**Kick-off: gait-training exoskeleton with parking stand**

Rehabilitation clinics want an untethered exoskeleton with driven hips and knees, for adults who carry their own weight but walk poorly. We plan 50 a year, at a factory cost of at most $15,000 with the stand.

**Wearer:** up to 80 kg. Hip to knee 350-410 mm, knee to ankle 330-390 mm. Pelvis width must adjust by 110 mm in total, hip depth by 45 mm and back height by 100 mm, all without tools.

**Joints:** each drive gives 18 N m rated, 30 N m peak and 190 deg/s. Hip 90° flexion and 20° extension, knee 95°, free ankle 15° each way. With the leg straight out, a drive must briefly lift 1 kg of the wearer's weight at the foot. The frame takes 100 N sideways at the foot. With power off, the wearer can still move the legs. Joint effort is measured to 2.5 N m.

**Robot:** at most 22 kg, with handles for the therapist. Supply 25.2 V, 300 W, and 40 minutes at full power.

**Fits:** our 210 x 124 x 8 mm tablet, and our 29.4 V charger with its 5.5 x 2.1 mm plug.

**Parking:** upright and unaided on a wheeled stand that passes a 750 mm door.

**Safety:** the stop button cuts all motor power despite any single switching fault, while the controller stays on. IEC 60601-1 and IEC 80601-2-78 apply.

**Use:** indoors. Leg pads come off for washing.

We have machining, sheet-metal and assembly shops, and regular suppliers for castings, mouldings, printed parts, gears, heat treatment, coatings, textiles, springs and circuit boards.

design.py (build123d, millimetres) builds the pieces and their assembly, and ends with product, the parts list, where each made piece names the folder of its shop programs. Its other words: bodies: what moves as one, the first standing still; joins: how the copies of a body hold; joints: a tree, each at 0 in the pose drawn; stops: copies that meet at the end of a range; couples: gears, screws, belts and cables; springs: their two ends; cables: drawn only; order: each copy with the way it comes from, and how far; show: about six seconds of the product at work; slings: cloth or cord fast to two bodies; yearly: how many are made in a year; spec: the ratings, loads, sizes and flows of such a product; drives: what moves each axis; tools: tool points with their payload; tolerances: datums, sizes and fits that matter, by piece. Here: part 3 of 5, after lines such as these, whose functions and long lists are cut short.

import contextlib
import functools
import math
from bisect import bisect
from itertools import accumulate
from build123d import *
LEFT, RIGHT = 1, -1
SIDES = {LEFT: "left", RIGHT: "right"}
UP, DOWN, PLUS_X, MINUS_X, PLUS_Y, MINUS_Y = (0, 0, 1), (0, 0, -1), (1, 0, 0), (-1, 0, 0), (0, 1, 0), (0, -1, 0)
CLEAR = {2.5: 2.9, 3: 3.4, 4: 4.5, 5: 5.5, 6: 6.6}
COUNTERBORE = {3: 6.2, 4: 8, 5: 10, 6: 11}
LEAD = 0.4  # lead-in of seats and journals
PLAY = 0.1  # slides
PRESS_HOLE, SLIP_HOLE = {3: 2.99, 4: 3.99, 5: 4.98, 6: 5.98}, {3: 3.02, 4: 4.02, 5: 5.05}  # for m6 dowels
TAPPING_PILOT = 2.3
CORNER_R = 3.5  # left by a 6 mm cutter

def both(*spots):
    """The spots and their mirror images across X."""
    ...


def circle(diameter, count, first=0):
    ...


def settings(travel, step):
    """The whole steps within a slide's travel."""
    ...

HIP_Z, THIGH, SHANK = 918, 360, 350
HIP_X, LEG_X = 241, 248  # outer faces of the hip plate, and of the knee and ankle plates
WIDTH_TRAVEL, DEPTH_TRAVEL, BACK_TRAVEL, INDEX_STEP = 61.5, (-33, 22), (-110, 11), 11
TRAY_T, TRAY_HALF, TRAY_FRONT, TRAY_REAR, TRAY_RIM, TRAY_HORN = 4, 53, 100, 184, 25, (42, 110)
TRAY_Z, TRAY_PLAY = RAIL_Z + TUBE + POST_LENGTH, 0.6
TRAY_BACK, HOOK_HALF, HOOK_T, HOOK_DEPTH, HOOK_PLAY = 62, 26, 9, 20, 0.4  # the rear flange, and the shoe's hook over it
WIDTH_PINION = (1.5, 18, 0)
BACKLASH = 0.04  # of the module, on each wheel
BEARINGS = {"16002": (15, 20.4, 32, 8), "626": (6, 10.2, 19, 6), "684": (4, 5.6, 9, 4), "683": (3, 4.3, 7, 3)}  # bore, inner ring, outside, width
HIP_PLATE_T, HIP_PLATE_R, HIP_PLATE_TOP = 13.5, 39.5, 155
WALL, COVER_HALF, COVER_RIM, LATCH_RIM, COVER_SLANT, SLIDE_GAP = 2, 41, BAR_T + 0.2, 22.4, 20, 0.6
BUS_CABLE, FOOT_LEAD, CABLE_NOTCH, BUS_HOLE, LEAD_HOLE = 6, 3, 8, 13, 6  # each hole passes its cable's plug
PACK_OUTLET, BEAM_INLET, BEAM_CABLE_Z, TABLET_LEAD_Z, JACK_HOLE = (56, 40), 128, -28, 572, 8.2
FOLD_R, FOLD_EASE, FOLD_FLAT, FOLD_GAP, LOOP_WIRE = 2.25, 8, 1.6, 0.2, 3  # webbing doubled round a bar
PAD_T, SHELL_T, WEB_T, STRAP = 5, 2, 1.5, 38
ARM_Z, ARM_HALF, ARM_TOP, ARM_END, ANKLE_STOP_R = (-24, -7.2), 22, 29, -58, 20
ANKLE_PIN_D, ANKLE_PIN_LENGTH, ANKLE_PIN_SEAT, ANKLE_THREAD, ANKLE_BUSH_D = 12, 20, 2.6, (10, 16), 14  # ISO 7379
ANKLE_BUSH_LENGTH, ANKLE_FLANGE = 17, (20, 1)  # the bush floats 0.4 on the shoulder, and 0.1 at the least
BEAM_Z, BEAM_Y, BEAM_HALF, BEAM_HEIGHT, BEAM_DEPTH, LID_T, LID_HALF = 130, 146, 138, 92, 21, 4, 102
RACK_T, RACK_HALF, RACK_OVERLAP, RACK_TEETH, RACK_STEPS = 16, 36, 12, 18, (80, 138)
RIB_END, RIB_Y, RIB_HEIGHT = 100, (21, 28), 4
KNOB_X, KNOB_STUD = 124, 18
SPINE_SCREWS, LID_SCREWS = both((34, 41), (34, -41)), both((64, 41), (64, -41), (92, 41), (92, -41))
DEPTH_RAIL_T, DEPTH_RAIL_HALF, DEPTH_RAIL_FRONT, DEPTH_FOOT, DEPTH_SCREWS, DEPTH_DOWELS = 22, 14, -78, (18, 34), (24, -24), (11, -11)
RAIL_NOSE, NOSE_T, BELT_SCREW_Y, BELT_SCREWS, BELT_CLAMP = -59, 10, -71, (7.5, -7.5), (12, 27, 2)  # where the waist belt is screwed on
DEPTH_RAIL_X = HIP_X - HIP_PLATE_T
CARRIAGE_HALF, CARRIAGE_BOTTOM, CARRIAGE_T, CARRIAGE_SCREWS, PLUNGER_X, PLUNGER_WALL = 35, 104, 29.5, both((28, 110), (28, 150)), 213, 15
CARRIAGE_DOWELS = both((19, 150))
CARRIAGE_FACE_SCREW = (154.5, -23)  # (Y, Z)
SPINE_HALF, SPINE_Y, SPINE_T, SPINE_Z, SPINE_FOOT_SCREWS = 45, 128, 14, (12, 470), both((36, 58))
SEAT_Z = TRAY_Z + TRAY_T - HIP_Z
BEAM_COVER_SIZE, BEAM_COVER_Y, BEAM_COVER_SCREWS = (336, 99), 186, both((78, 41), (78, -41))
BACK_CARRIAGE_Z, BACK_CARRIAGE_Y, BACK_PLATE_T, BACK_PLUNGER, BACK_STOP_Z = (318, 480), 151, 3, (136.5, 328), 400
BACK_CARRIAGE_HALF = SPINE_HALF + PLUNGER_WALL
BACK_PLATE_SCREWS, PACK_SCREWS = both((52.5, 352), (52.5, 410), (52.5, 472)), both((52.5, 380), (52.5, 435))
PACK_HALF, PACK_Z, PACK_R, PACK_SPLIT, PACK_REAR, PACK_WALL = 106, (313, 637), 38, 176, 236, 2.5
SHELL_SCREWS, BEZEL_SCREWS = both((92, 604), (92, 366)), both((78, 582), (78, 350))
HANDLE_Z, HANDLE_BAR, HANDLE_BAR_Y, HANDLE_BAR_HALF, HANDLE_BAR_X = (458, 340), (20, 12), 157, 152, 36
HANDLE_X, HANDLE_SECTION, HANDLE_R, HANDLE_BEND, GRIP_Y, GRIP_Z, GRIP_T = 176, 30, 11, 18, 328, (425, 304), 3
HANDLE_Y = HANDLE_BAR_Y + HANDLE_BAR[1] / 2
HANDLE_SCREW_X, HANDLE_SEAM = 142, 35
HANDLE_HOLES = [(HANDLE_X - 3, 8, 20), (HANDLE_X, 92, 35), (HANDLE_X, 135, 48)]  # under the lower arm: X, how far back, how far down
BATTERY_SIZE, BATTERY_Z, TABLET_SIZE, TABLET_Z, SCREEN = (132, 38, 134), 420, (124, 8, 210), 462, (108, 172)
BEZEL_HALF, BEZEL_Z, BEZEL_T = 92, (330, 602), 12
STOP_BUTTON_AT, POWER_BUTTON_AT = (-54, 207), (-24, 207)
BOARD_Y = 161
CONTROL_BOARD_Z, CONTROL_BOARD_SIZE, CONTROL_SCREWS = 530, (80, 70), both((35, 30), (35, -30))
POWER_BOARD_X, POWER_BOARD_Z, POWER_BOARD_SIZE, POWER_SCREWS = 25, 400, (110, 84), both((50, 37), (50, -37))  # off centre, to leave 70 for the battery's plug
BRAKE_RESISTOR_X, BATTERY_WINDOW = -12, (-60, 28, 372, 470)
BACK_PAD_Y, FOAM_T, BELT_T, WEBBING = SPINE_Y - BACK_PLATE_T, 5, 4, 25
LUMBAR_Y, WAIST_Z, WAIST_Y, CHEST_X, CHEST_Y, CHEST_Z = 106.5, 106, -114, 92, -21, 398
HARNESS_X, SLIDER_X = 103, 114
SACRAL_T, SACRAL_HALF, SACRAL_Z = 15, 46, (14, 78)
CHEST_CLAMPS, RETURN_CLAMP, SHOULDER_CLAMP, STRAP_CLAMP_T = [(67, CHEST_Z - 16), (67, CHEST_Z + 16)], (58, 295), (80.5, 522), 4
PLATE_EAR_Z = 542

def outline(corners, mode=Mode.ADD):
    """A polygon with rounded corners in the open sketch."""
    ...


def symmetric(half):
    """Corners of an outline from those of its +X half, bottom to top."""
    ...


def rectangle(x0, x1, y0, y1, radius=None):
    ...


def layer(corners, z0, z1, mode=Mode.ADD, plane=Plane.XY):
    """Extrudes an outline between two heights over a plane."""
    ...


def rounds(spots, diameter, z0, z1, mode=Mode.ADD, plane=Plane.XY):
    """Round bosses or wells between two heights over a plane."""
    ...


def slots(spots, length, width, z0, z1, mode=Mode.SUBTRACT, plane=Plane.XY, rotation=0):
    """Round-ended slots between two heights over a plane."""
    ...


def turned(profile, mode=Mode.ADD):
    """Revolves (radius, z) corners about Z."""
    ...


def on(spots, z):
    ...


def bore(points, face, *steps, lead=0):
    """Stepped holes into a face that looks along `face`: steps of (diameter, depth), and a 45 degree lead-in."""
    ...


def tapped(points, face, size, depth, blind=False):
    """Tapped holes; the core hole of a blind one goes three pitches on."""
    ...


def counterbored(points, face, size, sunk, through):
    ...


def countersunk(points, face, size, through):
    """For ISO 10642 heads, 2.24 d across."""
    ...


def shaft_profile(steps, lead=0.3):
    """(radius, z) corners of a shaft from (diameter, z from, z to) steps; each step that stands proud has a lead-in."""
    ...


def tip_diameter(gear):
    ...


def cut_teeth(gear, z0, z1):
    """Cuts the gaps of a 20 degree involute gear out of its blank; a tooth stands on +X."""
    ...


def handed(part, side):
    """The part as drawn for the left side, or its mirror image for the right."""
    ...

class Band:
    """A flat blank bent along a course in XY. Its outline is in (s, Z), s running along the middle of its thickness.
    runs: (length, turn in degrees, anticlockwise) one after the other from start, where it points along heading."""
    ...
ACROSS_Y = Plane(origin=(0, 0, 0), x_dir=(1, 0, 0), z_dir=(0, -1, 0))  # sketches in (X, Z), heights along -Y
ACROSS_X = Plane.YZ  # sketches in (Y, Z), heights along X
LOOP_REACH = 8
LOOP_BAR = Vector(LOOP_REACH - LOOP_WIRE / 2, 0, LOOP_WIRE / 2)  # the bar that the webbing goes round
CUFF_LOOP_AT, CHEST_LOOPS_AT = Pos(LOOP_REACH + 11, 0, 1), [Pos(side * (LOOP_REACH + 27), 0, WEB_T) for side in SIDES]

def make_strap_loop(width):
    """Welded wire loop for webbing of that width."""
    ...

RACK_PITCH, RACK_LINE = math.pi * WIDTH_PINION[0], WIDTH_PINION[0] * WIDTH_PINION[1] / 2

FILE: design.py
RACK_GAPS = [(k - 2) * RACK_PITCH for k in range(RACK_TEETH)]
RACK_Z = (-RACK_T - PLAY / 2, -PLAY / 2)
RACK_DOWELS = [(DEPTH_RAIL_X - DEPTH_RAIL_T / 2, y) for y in DEPTH_DOWELS]
PINION_AXLE = 8

WIDTH_PINION_SHAFT = [(PINION_AXLE - 0.08, -BEAM_DEPTH, RACK_Z[0]), (tip_diameter(WIDTH_PINION), *RACK_Z), (PINION_AXLE - 0.08, RACK_Z[1], LID_T - 0.5)]


def make_beam():
    """A channel for the two rack bars; a rib guides each, and the end of a slot stops them."""
    with BuildPart() as beam:
        layer(rectangle(-BEAM_HALF, BEAM_HALF, -BEAM_HEIGHT / 2, BEAM_HEIGHT / 2, 3), -BEAM_DEPTH, 0)
        layer(rectangle(-BEAM_HALF, BEAM_HALF, -RACK_HALF - PLAY, RACK_HALF + PLAY), -RACK_T - PLAY, 0, Mode.SUBTRACT)
        slots([(side * RIB_END / 2, side * sum(RIB_Y) / 2) for side in SIDES], RIB_END, RIB_Y[1] - RIB_Y[0], -RACK_T - PLAY, RIB_HEIGHT - RACK_T - PLAY, Mode.ADD)
        slots(both((KNOB_X - WIDTH_TRAVEL / 2, 0)), WIDTH_TRAVEL + 6, 6.4, -BEAM_DEPTH, 0)
        bore([(0, 0, -RACK_T - PLAY)], UP, (PINION_AXLE, BEAM_DEPTH), lead=LEAD)
        tapped(on(SPINE_SCREWS + LID_SCREWS, 0), UP, 5, BEAM_DEPTH)
        tapped(on(BEAM_COVER_SCREWS, 0), UP, 4, BEAM_DEPTH)
    return beam.part


BEAM_LID_OUTLINE = rectangle(-LID_HALF, LID_HALF, -BEAM_HEIGHT / 2, BEAM_HEIGHT / 2, 3)


def make_beam_lid():
    with BuildPart() as lid:
        layer(BEAM_LID_OUTLINE, 0, LID_T)
        bore([(0, 0, LID_T)], UP, (PINION_AXLE, LID_T))
        bore(on(SPINE_SCREWS + LID_SCREWS, LID_T), UP, (CLEAR[5], LID_T))
    return lid.part


def make_rack_bar(toothed=True):
    module, tips = WIDTH_PINION[0], RACK_LINE - WIDTH_PINION[0]
    middle, full = RACK_STEPS
    with BuildPart() as bar:
        layer([(-RACK_OVERLAP, tips), (middle, tips, 4), (middle, 0.5 - tips, 3), (full, 0.5 - tips, 4), (full, -RACK_HALF, 2), (DEPTH_RAIL_X, -RACK_HALF, 2), (DEPTH_RAIL_X, RACK_HALF, 2), (-RACK_OVERLAP, RACK_HALF, 2)], *RACK_Z)
        layer(rectangle(-2 * RACK_OVERLAP, RIB_END + WIDTH_TRAVEL + 2, RIB_Y[0] - PLAY, RIB_Y[1] + PLAY, CORNER_R), RACK_Z[0], RACK_Z[0] + RIB_HEIGHT + 0.2, Mode.SUBTRACT)
        layer(rectangle(full + 6, 164, -29, 14, 4), RACK_Z[0], RACK_Z[1] - 4, Mode.SUBTRACT)  # lightening
        if toothed:
            half = lambda y: RACK_PITCH / 4 + module * BACKLASH / 2 + (RACK_LINE - y) * math.tan(math.radians(20))
            with BuildSketch(Plane.XY.offset(RACK_Z[0])):
                with Locations(*((x, 0) for x in RACK_GAPS)):
                    outline(symmetric([(half(y), y) for y in (tips, RACK_LINE + 1.25 * module)]))
            extrude(amount=RACK_T, mode=Mode.SUBTRACT)
        tapped([(KNOB_X, 0, RACK_Z[1])], UP, 6, RACK_T)
        counterbored([(DEPTH_RAIL_X - DEPTH_RAIL_T / 2, y, RACK_Z[0]) for y in DEPTH_SCREWS], DOWN, 6, 6.5, RACK_T)
        bore(on(RACK_DOWELS, RACK_Z[0]), DOWN, (PRESS_HOLE[5], RACK_T))
    return bar.part


def make_width_pinion():
    with BuildPart() as pinion:
        turned(shaft_profile(WIDTH_PINION_SHAFT))
        cut_teeth(WIDTH_PINION, *RACK_Z)
    return pinion.part


def make_width_knob():
    """Fluted hand knob of 72 on a long collar and an M6 stud, bearing face on z = 0."""
    reach = BEAM_COVER_Y - BEAM_Y - BEAM_DEPTH + 1
    with BuildPart() as knob:
        turned([(0, -KNOB_STUD), (3, -KNOB_STUD), (3, 0), (6.5, 0), (6.5, reach + 8), (32, reach + 8), (32, reach), (36, reach), (36, reach + 16, 5), (0, reach + 17)])
        rounds(circle(76, 18), 6, reach, reach + 17, Mode.SUBTRACT)
    return knob.part


def make_beam_cover():
    (length, height), back = BEAM_COVER_SIZE, BEAM_Y - BEAM_COVER_Y
    with BuildPart() as cover:
        layer(rectangle(-length / 2, length / 2, -height / 2, height / 2, 34), back, 0)
        fillet(cover.edges().group_by(Axis.Z)[0], 9)
        offset(amount=-PACK_WALL, openings=cover.faces().sort_by(Axis.Z)[-1])
        rounds(BEAM_COVER_SCREWS, 12, back + 3, -BEAM_DEPTH)
        layer(rectangle(-length, length, -RACK_HALF - 1, RACK_HALF + 1), -RACK_T - 1.5, 0, Mode.SUBTRACT)
        slots(both((KNOB_X - WIDTH_TRAVEL / 2, 0)), WIDTH_TRAVEL + 15, 14, back, 0)
        counterbored(on(BEAM_COVER_SCREWS, back), DOWN, 4, -back - BEAM_DEPTH - 3, -back)
        notch = CABLE_NOTCH - 2 * BEAM_CABLE_Z  # open to the rim, so that the cover comes off the cables
        slots(both((BEAM_INLET, 0)), notch, CABLE_NOTCH, -height, 5 - height / 2, plane=ACROSS_Y, rotation=90)
        slots([(0, 0)], notch, CABLE_NOTCH, -length, length, plane=ACROSS_X, rotation=90)
    return cover.part


# The depth rail and its corner cover have X rearward, Y up and Z outward.
CORNER_SCREW = (BEAM_Y - DEPTH_FOOT[0] / 2, 0)


def make_depth_rail():
    """Solid, since every side load on the leg twists it."""
    foot, half = BEAM_Y + PLAY / 2 - DEPTH_FOOT[0], DEPTH_RAIL_HALF
    upper = [(BEAM_Y + PLAY / 2, DEPTH_FOOT[1]), (foot, DEPTH_FOOT[1], 3), (foot, half, 12), (DEPTH_RAIL_FRONT, half, 2)]
    with BuildPart() as rail:
        layer([*upper, *((x, -y, *rest) for x, y, *rest in reversed(upper))], -DEPTH_RAIL_T, 0)
        slots([(-sum(DEPTH_TRAVEL) / 2, 0)], DEPTH_TRAVEL[1] - DEPTH_TRAVEL[0] + 4, 4.2, -DEPTH_RAIL_T, 3 - DEPTH_RAIL_T)
        bore([(-step, half, PLUNGER_X - DEPTH_RAIL_X) for step in settings(DEPTH_TRAVEL, INDEX_STEP)], PLUS_Y, (5.1, 2 * half))
        tapped([(BEAM_Y + PLAY / 2, y, -DEPTH_RAIL_T / 2) for y in DEPTH_SCREWS], PLUS_X, 6, 12, blind=True)
        bore([(BEAM_Y + PLAY / 2, y, -DEPTH_RAIL_T / 2) for y in DEPTH_DOWELS], PLUS_X, (SLIP_HOLE[5], 10))
        layer(rectangle(DEPTH_RAIL_FRONT, RAIL_NOSE, -half, half), NOSE_T - DEPTH_RAIL_T, 0, Mode.SUBTRACT)
        tapped(on([CORNER_SCREW, *((BELT_SCREW_Y, y) for y in BELT_SCREWS)], 0), UP, 4, DEPTH_RAIL_T)
    return rail.part


BELT_CLAMP_OUTLINE = rectangle(-BELT_CLAMP[0] / 2, BELT_CLAMP[0] / 2, -BELT_CLAMP[1] / 2, BELT_CLAMP[1] / 2, 4)


def make_belt_clamp():
    thickness = BELT_CLAMP[2]
    with BuildPart() as clamp:
        layer(BELT_CLAMP_OUTLINE, 0, thickness)
        bore([(0, y, thickness) for y in BELT_SCREWS], UP, (CLEAR[4], thickness))
    return clamp.part


def make_corner_cover():
    high, rear = DEPTH_FOOT[1] + 1.8, BEAM_Y + RACK_T - 0.3
    with BuildPart() as cover:
        layer([(92, -20, 8), (120, -high, 12), (rear, -high, 6), (rear, high, 6), (120, high, 12), (92, 20, 8)], 0, 9)
        fillet(cover.edges().group_by(Axis.Z)[-1], 5)
        layer([(98, -15, 5), (121, -29, 8), (rear - 6, -29, 3), (rear - 6, 29, 3), (121, 29, 8), (98, 15, 5)], 0, 6.5, Mode.SUBTRACT)
        rounds([CORNER_SCREW], 12, 0, 7)
        for way in (1, -1):
            layer(rectangle(126, BEAM_Y - 0.5, *sorted((way * (DEPTH_FOOT[1] + 0.2), way * high))), -DEPTH_RAIL_T, 0)
        counterbored([(*CORNER_SCREW, 9)], UP, 4, 5, 9)
    return cover.part


CARRIAGE_TOP = BEAM_Z + DEPTH_RAIL_HALF + PLUNGER_WALL


def make_hip_carriage():
    """Screwed to the hip plate round the depth rail; drawn as a leg piece."""
    inner = -HIP_PLATE_T - CARRIAGE_T
    with BuildPart() as carriage:
        layer(rectangle(-CARRIAGE_HALF, CARRIAGE_HALF, CARRIAGE_BOTTOM, CARRIAGE_TOP, 3), inner, -HIP_PLATE_T)
        layer(rectangle(-CARRIAGE_HALF, CARRIAGE_HALF, BEAM_Z - DEPTH_RAIL_HALF - PLAY / 2, BEAM_Z + DEPTH_RAIL_HALF + PLAY / 2), -HIP_PLATE_T - DEPTH_RAIL_T - PLAY, -HIP_PLATE_T, Mode.SUBTRACT)
        layer(rectangle(-20, 20, CARRIAGE_BOTTOM, CARRIAGE_BOTTOM + 8, 3.5), inner, -HIP_PLATE_T, Mode.SUBTRACT)
        counterbored(on(CARRIAGE_SCREWS, inner), DOWN, 4, 14, CARRIAGE_T)
        bore([(0, BEAM_Z, inner)], DOWN, (PRESS_HOLE[4], 10))
        bore(on(CARRIAGE_DOWELS, -HIP_PLATE_T), UP, (SLIP_HOLE[4], CARRIAGE_T), lead=LEAD)
        tapped([(0, CARRIAGE_TOP, PLUNGER_X - HIP_X)], PLUS_Y, 10, PLUNGER_WALL)
        for side in SIDES:
            tapped([(side * CARRIAGE_HALF, *CARRIAGE_FACE_SCREW)], (side, 0, 0), 3, 6, blind=True)
    return carriage.part


PLUNGER_PIN, PLUNGER_STROKE = 6, 7


def make_plunger_body():
    with BuildPart() as body:
        turned([(2.52, 1 - PLUNGER_WALL), (5, 1 - PLUNGER_WALL), (5, 0), (5.5, 0), (5.5, 15), (2.52, 15)])
        with BuildSketch():
            RegularPolygon(6.5, 6, major_radius=False)
            Circle(2.52, mode=Mode.SUBTRACT)
        extrude(amount=5)
    return body.part


def make_plunger_pin():
    tip = -PLUNGER_WALL - PLUNGER_PIN
    with BuildPart() as pin:
        turned([(0, tip), (2, tip), (2.49, tip + 0.5), (2.49, 15), (13, 15, 3), (13, 29, 4), (0, 29)])
    return pin.part


# ---------------------------------------------------------------- Spine; X across, Y up and Z forward


def make_spine():
    with BuildPart() as spine:
        layer(rectangle(-SPINE_HALF, SPINE_HALF, *SPINE_Z, 4), -SPINE_T, 0)
        for side in SIDES:
            for outer, y0, y1 in ((29, 20, 80), (35, 99, 161), (35, 181, 462)):
                layer(rectangle(*sorted((side * 6, side * outer)), y0, y1, 6), -SPINE_T, -3, Mode.SUBTRACT)
        slots([(0, BACK_STOP_Z + sum(BACK_TRAVEL) / 2)], BACK_TRAVEL[1] - BACK_TRAVEL[0] + 4, 4.2, -SPINE_T, 3 - SPINE_T, rotation=90)
        countersunk([(x, y + BEAM_Z, 0) for x, y in SPINE_SCREWS], UP, 5, SPINE_T)
        tapped(on(SPINE_FOOT_SCREWS, 0), UP, 5, SPINE_T)
        bore([(SPINE_HALF, BACK_PLUNGER[1] + step, SPINE_Y - BACK_PLUNGER[0]) for step in settings(BACK_TRAVEL, INDEX_STEP)], PLUS_X, (5.1, 6.5))
    return spine.part


SPINE_FOOT_REAR, SHOE_FRONT = SPINE_Y + SPINE_T + 8, LUMBAR_Y + BELT_T / 2 + SACRAL_T


def make_spine_foot():
    """The shoe that stands in the tray, set back behind the sacral cushion; drawn as a trunk piece.
    Its hook pulls on the top of the tray's rear flange and its heel pushes on the foot of it, each with 260 N."""
    half, front, rear = TRAY_HALF - TRAY_T - TRAY_PLAY, SHOE_FRONT, TRAY_REAR - TRAY_T - HOOK_PLAY
    lip, throat, top = TRAY_REAR + HOOK_PLAY, SEAT_Z - TRAY_T + TRAY_BACK + 1, SACRAL_Z[1]
    tip = throat - HOOK_DEPTH
    with BuildPart() as foot:
        layer(rectangle(-half, half, front, rear, 4), SEAT_Z, SEAT_Z + 22)
        chamfer(foot.edges().group_by(Axis.Z)[0], 3.5)
        layer(rectangle(-half, half, front, SPINE_FOOT_REAR, 4), SEAT_Z + 22, top)
        layer([(SPINE_FOOT_REAR, SEAT_Z + 22), (rear, SEAT_Z + 22), (rear, throat, 1), (lip, throat, 1), (lip, tip + 8), (lip + 4, tip, 1), (lip + HOOK_T, tip, 2), (lip + HOOK_T, top, 6), (SPINE_FOOT_REAR, top)],
              -HOOK_HALF, HOOK_HALF, plane=ACROSS_X)
        layer(rectangle(-SPINE_HALF - 0.3, SPINE_HALF + 0.3, SPINE_Y - 0.3, SPINE_Y + SPINE_T), SPINE_Z[0], top, Mode.SUBTRACT)
        for x0, x1 in ((-44, -HOOK_HALF - 1), (6 - HOOK_HALF, -3), (3, HOOK_HALF - 6), (HOOK_HALF + 1, 44)):
            layer(rectangle(x0, x1, SPINE_FOOT_REAR + 2, rear - 6, 3), SEAT_Z + 4, top, Mode.SUBTRACT)
        bore([(x, SPINE_FOOT_REAR, z) for x, z in SPINE_FOOT_SCREWS], PLUS_Y, (CLEAR[5], 9))
    return foot.part


HANDLE_BAR_SCREWS = [(side * HANDLE_BAR_X, z) for z in HANDLE_Z for side in SIDES]


def make_back_carriage():
    back = SPINE_Y - BACK_CARRIAGE_Y
    with BuildPart() as carriage:
        layer(rectangle(-BACK_CARRIAGE_HALF, BACK_CARRIAGE_HALF, *BACK_CARRIAGE_Z, 4), back, 0)
        layer(rectangle(-SPINE_HALF - PLAY / 2, SPINE_HALF + PLAY / 2, *BACK_CARRIAGE_Z), -SPINE_T - PLAY, 0, Mode.SUBTRACT)
        for side in SIDES:
            layer(rectangle(*sorted((side * 7, side * 40)), 356, 442, 8), back, 0, Mode.SUBTRACT)  # windows
        rounds(HANDLE_BAR_SCREWS, 16, SPINE_Y - HANDLE_BAR_Y, back)
        tapped(on(HANDLE_BAR_SCREWS, -SPINE_T - PLAY), UP, 6, HANDLE_BAR_Y - SPINE_Y - SPINE_T - PLAY)
        tapped(on(BACK_PLATE_SCREWS + PACK_SCREWS, 0), UP, 4, -back)
        bore([(0, BACK_STOP_Z, back)], DOWN, (PRESS_HOLE[4], 10))
        tapped([(BACK_CARRIAGE_HALF, BACK_PLUNGER[1], SPINE_Y - BACK_PLUNGER[0])], PLUS_X, 10, PLUNGER_WALL)
    return carriage.part


BACK_PLATE_OUTLINE = symmetric([(68, 276, 6), (68, 345, 20), (74, 360, 20), (74, 470, 20), (95, 500, 20), (95, PLATE_EAR_Z, 4), (58, PLATE_EAR_Z, 3), (58, 575, 16)])
BACK_PLATE_WINDOWS = [rectangle(-40, 40, 292, 335, 12), rectangle(-30, 30, 362, 455, 12), rectangle(-40, 40, 495, 555, 12)]
# (X, Z, turn, thickness of the strap) of each clamp, and its two screws
STRAP_CLAMPS = both(*((*spot, 0, WEB_T) for spot in (*CHEST_CLAMPS, RETURN_CLAMP)), (*SHOULDER_CLAMP, 90, PAD_T))
STRAP_SCREWS = [(x + step, z) if turn else (x, z + step) for x, z, turn, _ in STRAP_CLAMPS for step in BELT_SCREWS]


def make_strap_clamp():
    with BuildPart() as clamp:
        layer(BELT_CLAMP_OUTLINE, 0, STRAP_CLAMP_T)
        tapped([(0, y, STRAP_CLAMP_T) for y in BELT_SCREWS], UP, 4, STRAP_CLAMP_T)
    return clamp.part


def make_back_plate():
    with BuildPart() as plate:
        layer(BACK_PLATE_OUTLINE, 0, BACK_PLATE_T)
        for window in BACK_PLATE_WINDOWS:
            layer(window, 0, BACK_PLATE_T, Mode.SUBTRACT)
        bore(on(BACK_PLATE_SCREWS + STRAP_SCREWS, BACK_PLATE_T), UP, (CLEAR[4], BACK_PLATE_T))
    return plate.part


# ---------------------------------------------------------------- Backpack; X toward the wearer's right, Y up and Z rearward from the carriage

SPLIT_Z, REAR_Z, BOARD_Z = PACK_SPLIT - BACK_CARRIAGE_Y, PACK_REAR - BACK_CARRIAGE_Y, BOARD_Y - BACK_CARRIAGE_Y
HANDLE_BAR_Z = HANDLE_BAR_Y - BACK_CARRIAGE_Y
BOARD_SCREWS = [(x + across, y + z) for across, z, screws in ((0, CONTROL_BOARD_Z, CONTROL_SCREWS), (POWER_BOARD_X, POWER_BOARD_Z, POWER_SCREWS)) for x, y in screws]
BUTTON_HOLE = 16


def pack_outline(inset=0):
    return rectangle(inset - PACK_HALF, PACK_HALF - inset, PACK_Z[0] + inset, PACK_Z[1] - inset, PACK_R - inset)


def make_pack_front():
    with BuildPart() as shell:
        layer(pack_outline(), 0, SPLIT_Z)
        fillet(shell.edges().group_by(Axis.Z)[0], 8)
        offset(amount=-PACK_WALL, openings=shell.faces().sort_by(Axis.Z)[-1])
        rounds(SHELL_SCREWS, 11, 1, SPLIT_Z)
        rounds(BOARD_SCREWS, 7, 1, BOARD_Z)
        counterbored(on(SHELL_SCREWS, 0), DOWN, 3, SPLIT_Z - 5, SPLIT_Z)
        bore(on(BOARD_SCREWS, BOARD_Z), UP, (TAPPING_PILOT, BOARD_Z - 1))
        bore(on(HANDLE_BAR_SCREWS, 0), DOWN, (16.6, PACK_WALL))
        bore(on(PACK_SCREWS, 0), DOWN, (CLEAR[4], PACK_WALL))
        for z in HANDLE_Z:
            layer(rectangle(-PACK_HALF, PACK_HALF, z - HANDLE_BAR[0] / 2 - 0.3, z + HANDLE_BAR[0] / 2 + 0.3), HANDLE_BAR_Z - 0.3, SPLIT_Z, Mode.SUBTRACT)
    return shell.part


def make_pack_rear():
    width, depth, height = BATTERY_SIZE
    bay = lambda grow: rectangle(-width / 2 - grow, width / 2 + grow, BATTERY_Z - height / 2 - grow, BATTERY_Z + height / 2 + grow, 4 + grow)
    with BuildPart() as shell:
        layer(pack_outline(), SPLIT_Z, REAR_Z)
        fillet(shell.edges().group_by(Axis.Z)[-1], 13)
        offset(amount=-PACK_WALL, openings=shell.faces().sort_by(Axis.Z)[0])
        layer(bay(0.5 + WALL), REAR_Z - depth - WALL, REAR_Z)
        layer(bay(0.5), REAR_Z - depth, REAR_Z, Mode.SUBTRACT)
        layer(rectangle(*BATTERY_WINDOW, 6), SPLIT_Z, REAR_Z, Mode.SUBTRACT)  # a hand reaches the battery's socket and its fuse through it
        rounds(SHELL_SCREWS, 8, SPLIT_Z, REAR_Z - 2)
        rounds(BEZEL_SCREWS, 8, REAR_Z - 14, REAR_Z)
        bore(on(SHELL_SCREWS, SPLIT_Z), DOWN, (TAPPING_PILOT, 13))
        bore(on(BEZEL_SCREWS, REAR_Z), UP, (TAPPING_PILOT, 12))
        slots([(0, TABLET_LEAD_Z)], 15, 9, REAR_Z - PACK_WALL, REAR_Z)  # the tablet's USB plug
        layer(symmetric([(58, 608), (58, 605), (76, 605, 2), (70, 611, 2)]), REAR_Z - PACK_WALL, REAR_Z, Mode.SUBTRACT)  # air outlet
        bore([(-x, PACK_Z[1], y - BACK_CARRIAGE_Y) for x, y in (STOP_BUTTON_AT, POWER_BUTTON_AT)], PLUS_Y, (BUTTON_HOLE + 0.2, PACK_WALL))
        bore([(side * PACK_OUTLET[0], PACK_Z[0], PACK_OUTLET[1]) for side in SIDES], MINUS_Y, (BUS_HOLE, PACK_WALL))
        bore([(0, PACK_Z[0], PACK_OUTLET[1])], MINUS_Y, (JACK_HOLE, PACK_WALL))  # for the charger
        bore([(x, PACK_Z[0], 56) for x in range(-40, 41, 8)], MINUS_Y, (4, PACK_WALL))  # air inlets
        slots(both((44, PACK_Z[0] + 10)), 20, 3, REAR_Z - 8, REAR_Z)  # slits under the cover
        slots([(x, PACK_Z[1] - 6) for x in range(-64, 13, 7)], 5, 2.5, REAR_Z - 12, REAR_Z)  # vents in the upper edge
    return shell.part


def make_tablet_cover():
    width, depth, height = TABLET_SIZE
    nest = lambda grow: rectangle(-width / 2 - grow, width / 2 + grow, TABLET_Z - height / 2 - grow, TABLET_Z + height / 2 + grow, 8 + grow)
    with BuildPart() as cover:
        layer(rectangle(-BEZEL_HALF, BEZEL_HALF, *BEZEL_Z, 24), 0, BEZEL_T)
        fillet(cover.edges().group_by(Axis.Z)[-1], 7)
        offset(amount=-WALL, openings=cover.faces().sort_by(Axis.Z)[0])
        layer(nest(0.4 + WALL), 0, BEZEL_T - 1)
        layer(nest(0.4), 0, depth, Mode.SUBTRACT)
        layer(rectangle(-7.5, 7.5, TABLET_Z, 584), 0, depth, Mode.SUBTRACT)
        layer(rectangle(-SCREEN[0] / 2, SCREEN[0] / 2, TABLET_Z - SCREEN[1] / 2, TABLET_Z + SCREEN[1] / 2, 2), 0, BEZEL_T, Mode.SUBTRACT)
        rounds(BEZEL_SCREWS, 10, 0, BEZEL_T - 1)
        counterbored(on(BEZEL_SCREWS, BEZEL_T), UP, 3, BEZEL_T - 5, BEZEL_T)
    return cover.part


def make_tablet():
    width, depth, height = TABLET_SIZE
    with BuildPart() as tablet:
        layer(rectangle(-width / 2, width / 2, -height / 2, height / 2, 8), 0, depth)
    return tablet.part


def make_battery():
    width, depth, height = BATTERY_SIZE
    with BuildPart() as battery:
        layer(rectangle(-width / 2, width / 2, -height / 2, height / 2, 5), -depth, 0)
        layer(rectangle(-16, 16, 33, 47, 2), -depth - 6, -depth)
    return battery.part


def panel_button(head):
    """For a 16 mm panel hole: the head's profile over the barrel."""
    with BuildPart() as button:
        turned([(0, -30), (BUTTON_HOLE / 2, -30), (BUTTON_HOLE / 2, 0), *head])
    return button.part


def make_stop_button():
    return panel_button([(10, 0), (10, 3), (7, 3), (7, 6), (13, 6), (13, 12, 4), (0, 14)])


def make_power_button():
    return panel_button([(9.5, 0), (9.5, 2, 1), (7, 2), (7, 3), (0, 3)])


def make_charge_socket():
    with BuildPart() as socket:
        turned([(0, -13), (3.25, -13), (3.25, -8), (4, -8), (4, 0), (5, 0), (5, 2), (2.8, 2), (2.8, -7), (1, -7), (1, 1), (0, 1)])
    return socket.part


def make_panel_nut(size, flats, height):
    with BuildPart() as nut:
        with BuildSketch():
            RegularPolygon(flats / 2, 6, major_radius=False)
            Circle(size / 2, mode=Mode.SUBTRACT)
        extrude(amount=height)
    return nut.part


def make_handle_bar():
    height, depth = HANDLE_BAR
    with BuildPart() as bar:
        layer(rectangle(-HANDLE_BAR_HALF, HANDLE_BAR_HALF, -height / 2, height / 2), 0, depth)
        bore(on(both((HANDLE_BAR_X, 0)), depth), UP, (CLEAR[6], depth))
        tapped([(BRAKE_RESISTOR_X, 0, depth)], UP, 3, depth)  # the lower bar is the brake resistor's heat sink
        tapped([(side * HANDLE_SCREW_X, height / 2, depth / 2) for side in SIDES], PLUS_Y, 4, height)
    return bar.part


def handle_course(start, stop=None, way=1):
    """Out from the backpack, back to the grip, and in again; drawn as a trunk piece. With stop: that share of the upper arm (way 1) or the lower one (-1)."""
    upper, lower = HANDLE_Z
    knee = HANDLE_Y + 40
    corners = [(start, HANDLE_Y, upper), (HANDLE_X, HANDLE_Y, upper), (HANDLE_X, knee, upper), (HANDLE_X, GRIP_Y, GRIP_Z[0]), (HANDLE_X, GRIP_Y, GRIP_Z[1]), (HANDLE_X, knee, lower), (HANDLE_X, HANDLE_Y, lower), (start, HANDLE_Y, lower)]
    if stop:
        corners = corners[::way]
        corners = [*corners[:3], Vector(corners[2]) + (Vector(corners[3]) - Vector(corners[2])) * stop]
    with BuildLine(mode=Mode.PRIVATE) as course:
        FilletPolyline(*corners, radius=HANDLE_BEND)
    return course.wire()


def handle_section(x, z=HANDLE_Z[0]):
    return Plane(origin=(x, HANDLE_Y, z), x_dir=(0, 1, 0), z_dir=(1, 0, 0))


def make_handle(side):
    height, depth = HANDLE_BAR
    with BuildPart() as handle:
        with BuildSketch(handle_section(PACK_HALF + 0.3)):
            RectangleRounded(HANDLE_SECTION, HANDLE_SECTION, HANDLE_R)
        sweep(path=handle_course(PACK_HALF + 0.3))
        with BuildSketch(handle_section(HANDLE_BAR_HALF + 1)):
            Circle(HANDLE_SECTION / 2 - 3.5)
        sweep(path=handle_course(HANDLE_BAR_HALF + 1), mode=Mode.SUBTRACT)
        for z in HANDLE_Z:
            layer(rectangle(HANDLE_Y - depth / 2 - 0.3, HANDLE_Y + depth / 2 + 0.3, z - height / 2, z + height / 2 + 0.3), PACK_HALF, HANDLE_BAR_HALF + 2, Mode.SUBTRACT, ACROSS_X)
            counterbored([(HANDLE_SCREW_X, HANDLE_Y, z - HANDLE_SECTION / 2)], DOWN, 4, 2.5, 6)
        bore([(x, HANDLE_Y + y, HANDLE_Z[1] - drop) for x, y, drop in HANDLE_HOLES], DOWN, (4, 12))
        flat, depth = HANDLE_SECTION / 2 - HANDLE_R, HANDLE_R * math.cos(math.radians(HANDLE_SEAM))
        with BuildSketch(handle_section(HANDLE_BAR_HALF + 4, HANDLE_Z[1])):  # the seams of the lower arm's underside
            with Locations(*both((flat + HANDLE_R * math.sin(math.radians(HANDLE_SEAM)), -flat - depth))):
                Rectangle(0.8, 1.6)
        sweep(path=handle_course(HANDLE_BAR_HALF + 4, 0.85, -1), mode=Mode.SUBTRACT)
    return handed(handle.part, side)


def make_handle_pad(side):
    """The dark underside of the upper arm."""
    half = HANDLE_SECTION / 2 + 0.1
    with BuildPart() as pad:
        with BuildSketch(handle_section(PACK_HALF + 2)):
            outline([(half + 1.6, 5), (-half - 1.6, 5), (-half - 1.6, -half - 1.6, HANDLE_R + 1.7), (half + 1.6, -half - 1.6, HANDLE_R + 1.7)])
            outline([(half, 5), (-half, 5), (-half, -half, HANDLE_R + 0.1), (half, -half, HANDLE_R + 0.1)], Mode.SUBTRACT)
        sweep(path=handle_course(PACK_HALF + 2, 0.8))
        bore([(HANDLE_SCREW_X, HANDLE_Y, HANDLE_Z[0] - half - 2)], DOWN, (COUNTERBORE[4], 4))  # to reach the handle's screw
    return handed(pad.part, side)


GRIP_HALF = (HANDLE_SECTION + GRIP_T) / 2
GRIP = Band.through([(0.2, -GRIP_HALF), *((x * GRIP_HALF, y * GRIP_HALF, HANDLE_R + GRIP_T / 2) for x, y in ((1, -1), (1, 1), (-1, 1), (-1, -1))), (-0.2, -GRIP_HALF)], GRIP_T).strip(82, 369)


# ---------------------------------------------------------------- Harness, drawn as trunk pieces


def flat_band(y, thickness, corners):
    """A flat piece that faces forward, from corners (X, Z, radius)."""
    return Band((0, y), 0, [(1, 0)], thickness, corners)


def about_middle(course, half):
    """Cuts a course to an outline that is symmetric about its middle."""
    return course.cut_to([(course.length / 2 + s, *rest) for s, *rest in symmetric(half)])


PAD_FRONT = BACK_PAD_Y - FOAM_T - PAD_T
STRAP_NOTCH = lambda edge: [(edge, PLATE_EAR_Z + 1, 4), (60, PLATE_EAR_Z + 1, 3), (60, PLATE_EAR_Z + 12, 3), (edge, PLATE_EAR_Z + 12, 4)]  # for a shoulder strap
BACK_FOAM = flat_band(BACK_PAD_Y - FOAM_T / 2, FOAM_T, symmetric([(68, 199, 10), (68, 323, 60), (75, 356, 60), (75, 440, 40), (96, 480, 60), *STRAP_NOTCH(96), (96, 572, 20), (49, 598, 80)]))
BACK_PAD = flat_band(PAD_FRONT + PAD_T / 2, PAD_T, symmetric([(72, 195, 12), (72, 322, 60), (79, 355, 60), (79, 438, 40), (100, 478, 60), *STRAP_NOTCH(100), (100, 575, 24), (50, 602, 80)]))
SACRAL_CUSHION = flat_band(SHOE_FRONT - SACRAL_T / 2, SACRAL_T, rectangle(1 - SACRAL_HALF, SACRAL_HALF - 1, SACRAL_Z[0] + 1, SACRAL_Z[1] + 4, 14))
YOKE = flat_band(PAD_FRONT - PAD_T / 2, PAD_T, [(98, 558), (98, 574, 10), (48, 605, 90), (-48, 605, 90), (-98, 574, 10), (-98, 558), (-70, 558), (-40, 574, 80), (40, 574, 80), (70, 558)])
LUMBAR_X, LUMBAR_END, WAIST_X = DEPTH_RAIL_X - DEPTH_RAIL_T - BELT_T / 2, 70, DEPTH_RAIL_X - DEPTH_RAIL_T + NOSE_T + WEB_T / 2
lumbar_course = Band.through([(-LUMBAR_X, LUMBAR_END), (-LUMBAR_X, LUMBAR_Y, 26), (LUMBAR_X, LUMBAR_Y, 26), (LUMBAR_X, LUMBAR_END)], BELT_T)
LUMBAR_PAD = about_middle(lumbar_course, [(SACRAL_HALF - 5, SACRAL_Z[0], 4), (SACRAL_HALF + 1, 33, 3), (57, 33, 3), (64, 46, 4), (150, 54, 60), (lumbar_course.length / 2, 44, 6), (lumbar_course.length / 2, 182, 14), (125, 210, 50)])

# Half of the waist belt, drawn for the left; the right one is turned over. A strap is clamped to the depth rail, and the pad lies on it by hook and loop.
# As the hips are set narrower, the pad is moved back along its strap by up to 40, and the ratchet takes in 35 more
BELT_MARGIN, PAD_ROOT, PAD_LAP, WAIST_R, WAIST_END = 11, 38, 80, 34, 40
PAD_OFFSET = (BELT_T + WEB_T) / 2
belt_course = Band.through([(WAIST_X, BELT_SCREW_Y + BELT_MARGIN), (WAIST_X, WAIST_Y + PAD_OFFSET, WAIST_R), (WAIST_END, WAIST_Y + PAD_OFFSET)], WEB_T)
strap_course = belt_course.beside(0, PAD_ROOT + PAD_LAP, 0, WEB_T)
WAIST_STRAP = strap_course.cut_to([(0, -22, 8), (strap_course.length, -22, 8), (strap_course.length, 34, 8), (PAD_ROOT + 12, 34, 80), (0, 45, 8)],
                                  holes=[(BELT_MARGIN, BEAM_Z - WAIST_Z + z, CLEAR[4]) for z in BELT_SCREWS])
waist_outline = lambda length: [(0, -26, 8), (20, -27, 50), (length - 34, -50, 44), (length, -10, 14), (length, 10, 14), (length - 34, 50, 44), (22, 37, 50), (0, 40, 8)]
waist_course = belt_course.beside(PAD_ROOT, belt_course.length, -PAD_OFFSET, BELT_T)
WAIST_PAD = waist_course.cut_to(waist_outline(waist_course.length))
waist_face = waist_course.beside(0, waist_course.length, -PAD_OFFSET, WEB_T)
WAIST_BINDING = waist_face.cut_to(waist_outline(waist_face.length), window=4)
BELT_OPEN = 70
RATCHET_AT, RING_AT, RING_TAB, RING_DROOP = waist_course.length - 36, (10, -22), 48, 24

# A shoulder strap runs in (Y, Z) of the trunk, from its clamp over the back plate's edge, and its outline is in X.
shoulder_course = Band.through([(SPINE_Y + PAD_T / 2, SHOULDER_CLAMP[1] - 12), (SPINE_Y + PAD_T / 2, PLATE_EAR_Z + 10, 7.5), (-58, 502, 80), (-68, 300, 200), (-22, 191)], PAD_T)
STERNUM_Z, CROSS_STRAP_Z, SHOULDER_FREE, SHOULDER_MIDDLE = 317, 202, 54, 115  # it comes out of the back pad SHOULDER_FREE from its end
down_to = shoulder_course.reaches


def shoulder_edges(course, free):
    """Inner and outer edge from `free` onward."""
    level = course.reaches
    return [(free + 95, 84, 200), (level(376), 97, 200), (level(280), 70, 150), (course.length, 80, 14), (course.length, 118, 14), (level(280), 122, 150), (level(350), 143, 150), (free + 85, 140, 60)]


SHOULDER_STRAP = shoulder_course.cut_to([(0, 62), (SHOULDER_FREE, 62, 60), *shoulder_edges(shoulder_course, SHOULDER_FREE), (SHOULDER_FREE, 99, 30), (0, 99)],
                                        [(12, SHOULDER_CLAMP[0] + step, CLEAR[4]) for step in BELT_SCREWS])
shoulder_face = shoulder_course.beside(SHOULDER_FREE + 8, shoulder_course.length, PAD_T / 2 - 0.1, 1)  # the tape is stitched down into the padding
SHOULDER_BINDING = shoulder_face.cut_to([(s, x - SHOULDER_MIDDLE, *rest) for s, x, *rest in [(0, 64, 6), *shoulder_edges(shoulder_face, -8), (0, 103, 6)]], window=5)

# A ladder lock hangs at the tip of each shoulder strap. The return strap comes from its gusset on the back plate, goes round the lock's middle bar and under its lip,
# and ends in the tail by which it is pulled tight: the loop lets out 200 and takes in 120.
LOCK_HALF, LOCK_BAR_Z, LOCK_BARS, LOCK_WRAP, LOCK_AT = 14, 2.5, (-12, 3), 225, shoulder_course.length + 2
LOCK_RISE, TAB_LAP, TAIL_LENGTH, EASE_R = PAD_T / 2 + WEB_T / 2 + FOLD_R, 40, 225, 6

front_course = shoulder_course.beside(down_to(356), LOCK_AT + LOCK_BARS[0], (PAD_T + WEB_T) / 2, WEB_T)
tab_course = front_course.doubled(-1, TAB_LAP)
hanging_edge = lambda x: [(0, SLIDER_X + x), (52, SLIDER_X + x, 60), (116, HARNESS_X + x, 60), (tab_course.length, HARNESS_X + x)]
HANGING_STRAP = tab_course.cut_to([*hanging_edge(-WEBBING / 2), *hanging_edge(WEBBING / 2)[::-1]])
BEHIND_PLATE = SPINE_Y + WEB_T / 2


def return_strap():
    entry, lean = shoulder_course.point(LOCK_AT + LOCK_BARS[1] - FOLD_R, 0, LOCK_RISE), shoulder_course.pose(LOCK_AT)[1] - 1.5 * math.pi
    y = BEHIND_PLATE - WEB_T
    knee = entry.Y + (y - entry.X) * math.tan(lean)
    standing = Band.through([(y, knee + TAB_LAP + EASE_R), (y, knee, EASE_R), (entry.X, entry.Y)], WEB_T)
    bend, over = lambda degrees, radius=FOLD_R: (math.radians(abs(degrees)) * radius, degrees), math.radians(LOCK_WRAP - 180)
    closing = (2 * FOLD_R * math.cos(over) - WEB_T - FOLD_GAP) / math.sin(over)
    threading = [bend(LOCK_WRAP), (closing, 0), bend(90 - LOCK_WRAP), (4, 0), bend(-math.degrees(lean), EASE_R), (TAIL_LENGTH, 0)]
    return Band(standing.start, standing.heading, [*standing.runs, *threading], WEB_T).strip(WEBBING)


RETURN_STRAP = return_strap()
GUSSET_X, GUSSET_Z = HARNESS_X + WEBBING / 2 + 2, RETURN_STRAP.start.Y
GUSSET = Band((0, BEHIND_PLATE), 0, [(1, 0)], WEB_T, [(RETURN_CLAMP[0] - 9, RETURN_CLAMP[1] - 15, 3), (GUSSET_X - 32, GUSSET_Z - TAB_LAP - 2, 6), (GUSSET_X, GUSSET_Z - TAB_LAP - 2, 3), (GUSSET_X, GUSSET_Z + 2, 6),
                                                     (GUSSET_X - 42, RETURN_CLAMP[1] + 15, 20), (RETURN_CLAMP[0] - 9, RETURN_CLAMP[1] + 15, 3)],
              [(RETURN_CLAMP[0], RETURN_CLAMP[1] + step, CLEAR[4]) for step in BELT_SCREWS])
SNAP_BAR, STERNUM_BUCKLE_X, CROSS_BUCKLE_X = 23.5, 46, -4


def buckle_webbing(end, buckle, back):
    """From where it is sewn on a shoulder strap, round a bar of its buckle, and back."""
    way = 1 if buckle > end else -1
    return Band((end, 0), 90 - 90 * way, [(abs(buckle - end) - SNAP_BAR, 0)], WEB_T).doubled(way, back).strip(WEBBING)


STERNUM_STRAP, STERNUM_TAB = buckle_webbing(-96, STERNUM_BUCKLE_X, 95), buckle_webbing(96, STERNUM_BUCKLE_X, 25)
CROSS_STRAP, CROSS_TAB = buckle_webbing(-87, CROSS_BUCKLE_X, 50), buckle_webbing(87, CROSS_BUCKLE_X, 64)
KEEPER_LENGTH = 10.5
RING_KEEPER = Band((KEEPER_LENGTH, 0), 180, [(KEEPER_LENGTH, 0)], WEB_T).doubled(-1, KEEPER_LENGTH).strip(WEBBING)  # folded round a ring's bar

# The chest belt is two halves, drawn for the left. Each runs from its clamps through a loop of the buckle, and closes on itself by hook and loop.
CHEST_WEBBING, CHEST_R, CHEST_REAR, CHEST_LAP, CHEST_FOLD, CHEST_SPARE, CHEST_HEM = 64, 40, 106, 46, 164, 150, 6.5
CHEST_SIDE, CHEST_FRONT, CHEST_BAR = CHEST_X + (PAD_T + WEB_T) / 2, CHEST_Y - (PAD_T + WEB_T) / 2, CHEST_LOOPS_AT[0].position.X + LOOP_BAR.X
chest_course = Band.through([(CHEST_CLAMPS[0][0] - CHEST_HEM, BEHIND_PLATE), (CHEST_SIDE, BEHIND_PLATE, 20), (CHEST_SIDE, CHEST_FRONT, CHEST_R + (PAD_T + WEB_T) / 2), (CHEST_BAR, CHEST_FRONT)], WEB_T)
chest_fold = chest_course.doubled(1, CHEST_FOLD)
fold_end = chest_fold.point(chest_fold.length, 0)
chest_tail = Band.through([(fold_end.X, fold_end.Y), (fold_end.X, 112, 10), (200, 146, 20), (204, 200)], WEB_T)
CHEST_HOLES = [(CHEST_HEM, z - CHEST_Z + step, CLEAR[4]) for _, z in CHEST_CLAMPS for step in BELT_SCREWS]
CHEST_STRAPS = {LEFT: chest_fold.doubled(-1, CHEST_SPARE).strip(CHEST_WEBBING, holes=CHEST_HOLES),
                RIGHT: Band(chest_fold.start, chest_fold.heading, [*chest_fold.runs, *chest_tail.runs], WEB_T).strip(CHEST_WEBBING, holes=CHEST_HOLES)}


def chest_pad(end):
    course = Band.through([(CHEST_X, CHEST_REAR), (CHEST_X, CHEST_Y, CHEST_R), (end, CHEST_Y)], PAD_T)
    return course.cut_to([(0, -36, 6), (135, -46, 200), (course.length, -46, 6), (course.length, 46, 6), (135, 46, 200), (0, 36, 6)])


CHEST_PADS = {LEFT: chest_pad(-CHEST_LAP), RIGHT: chest_pad(CHEST_LAP + 2)}  # the left one lies under the buckle


LADDER_HALF, LADDER_WIDTH, LADDER_T, LADDER_TOOTH = 70, 22, 2, 1.2


def make_ratchet_buckle():
    way, roof = LADDER_WIDTH / 2 + 0.2, WEB_T + LADDER_T + LADDER_TOOTH + 0.1
    with BuildPart() as buckle:
        layer(rectangle(-33, 26, -17, 17, 7), 0, 2.5)
        layer([(-27, -11, 4), (22, -12, 4), (34, -7, 4), (34, 7, 4), (22, 12, 4), (-27, 11, 4)], 2.5, 12)
        fillet(buckle.edges().group_by(Axis.Z)[-1], 2)
        layer(rectangle(-25, 22, -14, 14, 2), 2.5, 7)
        layer(rectangle(-40, 40, -way, way), WEB_T, roof, Mode.SUBTRACT)  # the ladder strap runs right through
        layer(rectangle(-24, 20, -9, 9, 2), 2.5, 9.5, Mode.SUBTRACT)
        layer(rectangle(-20, -6, -6, 6, 2), 8, 12, Mode.SUBTRACT)
        for x in (4, 13):
            layer(rectangle(x, x + 5, -3.5, 3.5), 7, 12, Mode.SUBTRACT)
    return buckle.part


def make_ladder_strap():
    with BuildPart() as strap:
        layer(rectangle(-LADDER_HALF, LADDER_HALF, -LADDER_WIDTH / 2, LADDER_WIDTH / 2), 0, LADDER_T)
        with BuildSketch(Plane.XY.offset(LADDER_T)):
            with Locations(*both(*((x, 0) for x in range(14, LADDER_HALF, 4)))):
                Rectangle(2, 18)
            Circle(8)
        extrude(amount=LADDER_TOOTH)
        bore([(0, 0, LADDER_T + LADDER_TOOTH)], UP, (8, 0.4), (3, 2))
    return strap.part


def make_hanger_ring():
    """Triangular eye on the belt, for hooking on straps."""
    with BuildPart() as ring:
        layer([(-8, -21, 3), (25, 0, 7), (-8, 21, 3)], 0, 2)
        layer(rectangle(-5, -1, -12, 12, 1), 0, 2, Mode.SUBTRACT)
        rounds([(9.5, 0)], 11, 0, 2, Mode.SUBTRACT)
    return ring.part


def make_ring_tab():
    """Webbing folded through the ring's slot."""
    with BuildPart() as tab:
        layer([(-RING_TAB, -0.5), (-12, -0.5, 4), (-9, -1.5, 2), (-3.5, -1.5, 2), (-3.5, 3.5, 2), (-9, 3.5, 2), (-12, 2.5, 4), (-RING_TAB, 2.5)], -11.5, 11.5, plane=ACROSS_Y)
        add(make_hanger_ring(), mode=Mode.SUBTRACT)
    return tab.part


def make_ladder_lock():
    """Two rails with a bar to hang it by, the bar that the webbing goes round, and the lip that pinches the tail."""
    half = WEBBING / 2 + 0.5
    with BuildPart() as lock:
        layer(rectangle(-LOCK_HALF, LOCK_HALF, -half - 2.5, half + 2.5, 2), 0, 2 * LOCK_BAR_Z)
        fillet(lock.edges().group_by(Axis.Z)[-1], 1)
        layer(rectangle(-LOCK_HALF, LOCK_HALF, -half, half), 0, 2 * LOCK_BAR_Z, Mode.SUBTRACT)
        rounds([(x, LOCK_BAR_Z) for x in LOCK_BARS], LOOP_WIRE, -half, half, plane=ACROSS_Y)
        layer(rectangle(LOCK_BARS[1] + 3.5, LOCK_HALF - 1, LOCK_BAR_Z - LOOP_WIRE / 2, 2 * LOCK_BAR_Z, 1), -half, half, plane=ACROSS_Y)
    return lock.part


def make_snap_buckle():
    with BuildPart() as buckle:
        layer(rectangle(-26, 26, -16.5, 16.5, 2.5), 0, 8)
        fillet(buckle.edges().group_by(Axis.Z)[-1], 1.5)
        layer(rectangle(-10, 2, -9, 9, 3), 7, 8, Mode.SUBTRACT)
        layer(rectangle(8, 9, -17, 17), 6, 8, Mode.SUBTRACT)
        for side in SIDES:
            layer(rectangle(*sorted((side * 18, side * 30)), -13.5, 13.5), 0, 8, Mode.SUBTRACT)
        rounds(both((SNAP_BAR, WEB_T / 2 + FOLD_R)), LOOP_WIRE, -13.5, 13.5, plane=ACROSS_Y)
    return buckle.part


def make_d_ring():
    half = WEBBING / 2 + 1.5
    with BuildPart() as ring:
        for grow, mode in ((LOOP_WIRE, Mode.ADD), (0, Mode.SUBTRACT)):
            back, front = LOOP_WIRE - LOOP_REACH - grow, 8 + grow
            layer([(back, -half - grow, 1.5 + grow), (front, -half - grow, 10 + grow), (front, half + grow, 10 + grow), (back, half + grow, 1.5 + grow)], 0, LOOP_WIRE, mode)
        fillet(ring.edges().filter_by(Plane.XY), 1.4)
    return ring.part


def make_chest_buckle():
    with BuildPart() as buckle:
        layer(rectangle(-31, 31, -35, 35, 5), 0, 9)
        fillet(buckle.edges().group_by(Axis.Z)[-1], 3)
        for x in (-25, -12, 11, 21):
            layer(rectangle(x, x + 3, -30, 30, 1), 5, 9, Mode.SUBTRACT)
        layer(rectangle(-5, 7, -16, 16, 2), 7.5, 9, Mode.SUBTRACT)
        layer(rectangle(-26, 26, -30, 30, 3), 0, 3, Mode.SUBTRACT)
        add([at * make_strap_loop(CHEST_WEBBING) for at in CHEST_LOOPS_AT], mode=Mode.SUBTRACT)  # the loops' eyes
    return buckle.part


# ---------------------------------------------------------------- Standard parts


def screw_body(size, length, head, key, depth):
    """A shank down -Z under the (radius, z) corners of its head, with a hexagon socket."""
    with BuildPart() as screw:
        turned([(0, -length), (0.4 * size, -length), (size / 2, 0.1 * size - length), *head, (0, head[-1][1])])
        with BuildSketch(Plane.XY.offset(head[-1][1])):
            RegularPolygon(key / 2, 6, major_radius=False)
        extrude(amount=-depth, mode=Mode.SUBTRACT)
    return screw.part


def make_cap_screw(size, length):
    r = {3: 5.5, 4: 7, 5: 8.5, 6: 10}[size] / 2
    return screw_body(size, length, [(size / 2, 0), (r, 0), (r, 0.9 * size), (0.9 * r, size)], {3: 2.5, 4: 3, 5: 4, 6: 5}[size], 0.55 * size)


def make_button_screw(size, length):
    r, high = 0.95 * size - 0.025 * (size == 2.5), 0.55 * size
    return screw_body(size, length, [(size / 2, 0), (r, 0), (r, 0.15 * high), (0.9 * r, 0.42 * high), (0.42 * r, high)], {2.5: 1.5, 3: 2, 4: 2.5, 5: 3}[size], 0.6 * high)


def make_countersunk_screw(size, length):
    return screw_body(size, length, [(size / 2, -0.62 * size), (1.12 * size, 0)], {3: 2, 5: 3}[size], 0.44 * size)


def make_tapping_screw(length):
    with BuildPart() as screw:
        turned([(0, -length), (0.3, -length), (1.45, 2.3 - length), (1.45, 0), (2.75, 0), (2.75, 1.4), (1.8, 2.4), (0, 2.4)])
        with BuildSketch(Plane.XY.offset(2.4)):
            Rectangle(2.8, 0.7)
            Rectangle(0.7, 2.8)
        extrude(amount=-1.3, mode=Mode.SUBTRACT)
    return screw.part


def make_set_screw(size, length):
    return screw_body(size, length, [(size / 2, 0)], size / 2, size / 2)


def make_shoulder_screw(size, thread, shoulder, length, head, high):
    """The shoulder's end is on z = 0."""
    return screw_body(size, thread, [(size / 2, 0), (shoulder / 2 - 0.01, 0), (shoulder / 2 - 0.01, length), (head / 2, length), (head / 2, length + high)], shoulder / 2, high * 0.6)


def make_rivet(size, grip):
    r, high = 0.875 * size, 0.6 * size
    dome = (r**2 + high**2) / (2 * high)
    with BuildPart() as rivet:
        with BuildSketch(Plane.XZ):
            with BuildLine():
                Polyline((r, 0), (size / 2, 0), (size / 2, -grip), (r, -grip))
                RadiusArc((r, -grip), (0, -grip - high), dome)
                Line((0, -grip - high), (0, high))
                RadiusArc((0, high), (r, 0), dome)
            make_face()
        revolve(axis=Axis.Z)
    return rivet.part


def make_dowel(size, length):
    with BuildPart() as dowel:
        turned(shaft_profile([(size, 0, length)], size / 10))
    return dowel.part


def make_inner_ring(bearing):
    hole, ring, _, width = BEARINGS[bearing]
    with BuildPart() as inner:
        turned(rectangle(hole / 2, ring / 2, 0, width))
    return inner.part


def make_outer_ring(bearing):
    _, ring, outside, width = BEARINGS[bearing]
    with BuildPart() as outer:
        turned([(ring / 2 + 0.05, 0.3), (outside / 2 - (outside - ring) / 5, 0.3), (outside / 2 - (outside - ring) / 5, 0), (outside / 2, 0), (outside / 2, width),
                (outside / 2 - (outside - ring) / 5, width), (outside / 2 - (outside - ring) / 5, width - 0.3), (ring / 2 + 0.05, width - 0.3)])
    return outer.part


def make_ankle_bush():
    """Flanged, with the flange between arm and plate."""
    hole, rim, face = ANKLE_PIN_D / 2 + 0.015, ANKLE_FLANGE[0] / 2, ARM_Z[1] + ANKLE_FLANGE[1]
    end = face - ANKLE_BUSH_LENGTH
    with BuildPart() as bush:
        turned([(hole, end), (ANKLE_BUSH_D / 2, end), (ANKLE_BUSH_D / 2, ARM_Z[1]), (rim, ARM_Z[1]), (rim, face), (hole, face)])
    return bush.part


# ---------------------------------------------------------------- Where each copy sits, in the order of assembly

PLACES, BODIES, JOINS, STEPS = {}, {"stand": []}, [], [[]]
JOINTS, STOPS, COUPLES, SPRINGS, DRIVES, TOOLS, SLINGS = [], [], [], [], [], [], []
SCREW_NAMES = {"ISO4762": "Cap screw", "ISO7380": "Button screw", "ISO10642": "Countersunk screw", "ISO4026": "Set screw", "TAPPING": "Tapping screw", "ISO2338": "Dowel pin", "ISO8734": "Dowel pin", "RIVET": "Rivet"}
STANDARD = {}
LIE_FLAT, TURN_OVER = Rot(90, 0, 0), Rot(0, 180, 0)


class Bench:
    """A frame on one body: numbers the copies that are placed in it and notes each step of the assembly."""

    def __init__(self, frame, body):
        self.frame, self.body = frame, body
        BODIES.setdefault(body, [])

    def on(self, body):
        return Bench(self.frame, body)

    def point(self, *point):
        return [round(v, 4) for v in (self.frame * Pos(*point)).position]

    def way(self, way):
        return [round(v, 5) + 0.0 for v in (self.frame * Pos(*way)).position - self.frame.position]

    def place(self, piece, at=Location()):
        PLACES.setdefault(piece, []).append(self.frame * at)
        name = f"{piece}-{len(PLACES[piece])}"
        BODIES[self.body].append(name)
        return name

    def step(self, copies, way=UP, travel=60, **how):
        STEPS[-1].append({"put": copies, **how, **({"from": self.way(way), "travel": travel} if STEPS[-1] and not how else {})})

    def put(self, piece, *places, way=UP, travel=60, join=None, **how):
        """One step. join: (copy, kind) that each new copy is joined to."""
        copies = [self.place(piece, at) for at in places or [Location()]]
        self.step(copies, way, travel, **how)
        JOINS.extend([copy, *join] for copy in copies if join)
        return copies[0] if len(copies) == 1 else copies

    def fit(self, standard, points, face, way=None, join=None, **how):
        """Screws, pins or rivets from the catalogue, whose axes look along face."""
        # Screws in metal go in with medium thread locker, which is not listed as a join
        kind, size = standard.split()
        piece = f"{SCREW_NAMES[kind]} {size}"
        STANDARD[piece] = {"bought": standard, "finish": "aluminium" if kind == "RIVET" else "stainless steel"}
        return self.put(piece, *(Plane(origin=point, z_dir=face).location for point in points), way=way or face, travel=float(size.split("x")[1]) + 12, join=join, **how)

    def sew(self, piece, at, *others, kind="sew"):
        """A soft band."""
        copy = self.put(piece, at, in_place="wound")
        JOINS.extend([copy, other, kind] for other in others)
        return copy

    def grommet(self, piece, at, way, along=None):
        self.put(piece, Plane(origin=at, x_dir=along, z_dir=way).location, way=way, travel=15)

    def bearing(self, size, spot, z, way, seat, shaft_body):
        at = Pos(*spot, z)
        outer, inner = self.place(f"Bearing {size} outer ring", at), self.on(shaft_body).place(f"Bearing {size} inner ring", at)
        self.step([outer, inner], way, 40)  # the inner ring is a push fit on its ground journal, drawn size on size
        JOINS.append([outer, seat, "press"])
        return inner

    @contextlib.contextmanager
    def group(self, name, way=UP, travel=80):
        """What is built aside and put in as one."""
        STEPS.append([])
        yield
        steps = STEPS.pop()
        first = not STEPS[-1]
        STEPS[-1] += [{"group": name, "steps": steps}, {"put": ["@" + name], **({} if first else {"from": self.way(way), "travel": travel})}]

    def joint(self, name, kind, moves, at, axis, **more):
        JOINTS.append({"name": name, "type": kind, "on": self.body, "moves": moves, "at": self.point(*at), "axis": self.way(axis), **more})


def limb(side, x, z, body):
    return Bench(Plane(origin=(side * x, 0, z), x_dir=(0, side, 0), z_dir=(side, 0, 0)).location, body)


BEAM = Bench(Pos(0, BEAM_Y, HIP_Z + BEAM_Z) * ACROSS_Y.location, "pelvis")
PACK = Bench(Plane(origin=(0, BACK_CARRIAGE_Y, HIP_Z), x_dir=MINUS_X, z_dir=PLUS_Y).location, "back")


def gap_down(gear):
    """Turns a pinion so that a gap faces the wheel below it."""
    return Rot(0, 0, 270 - 180 / gear[1])


TOOTH_UP = Rot(0, 0, 90)
LIFTED = {"park": 120}
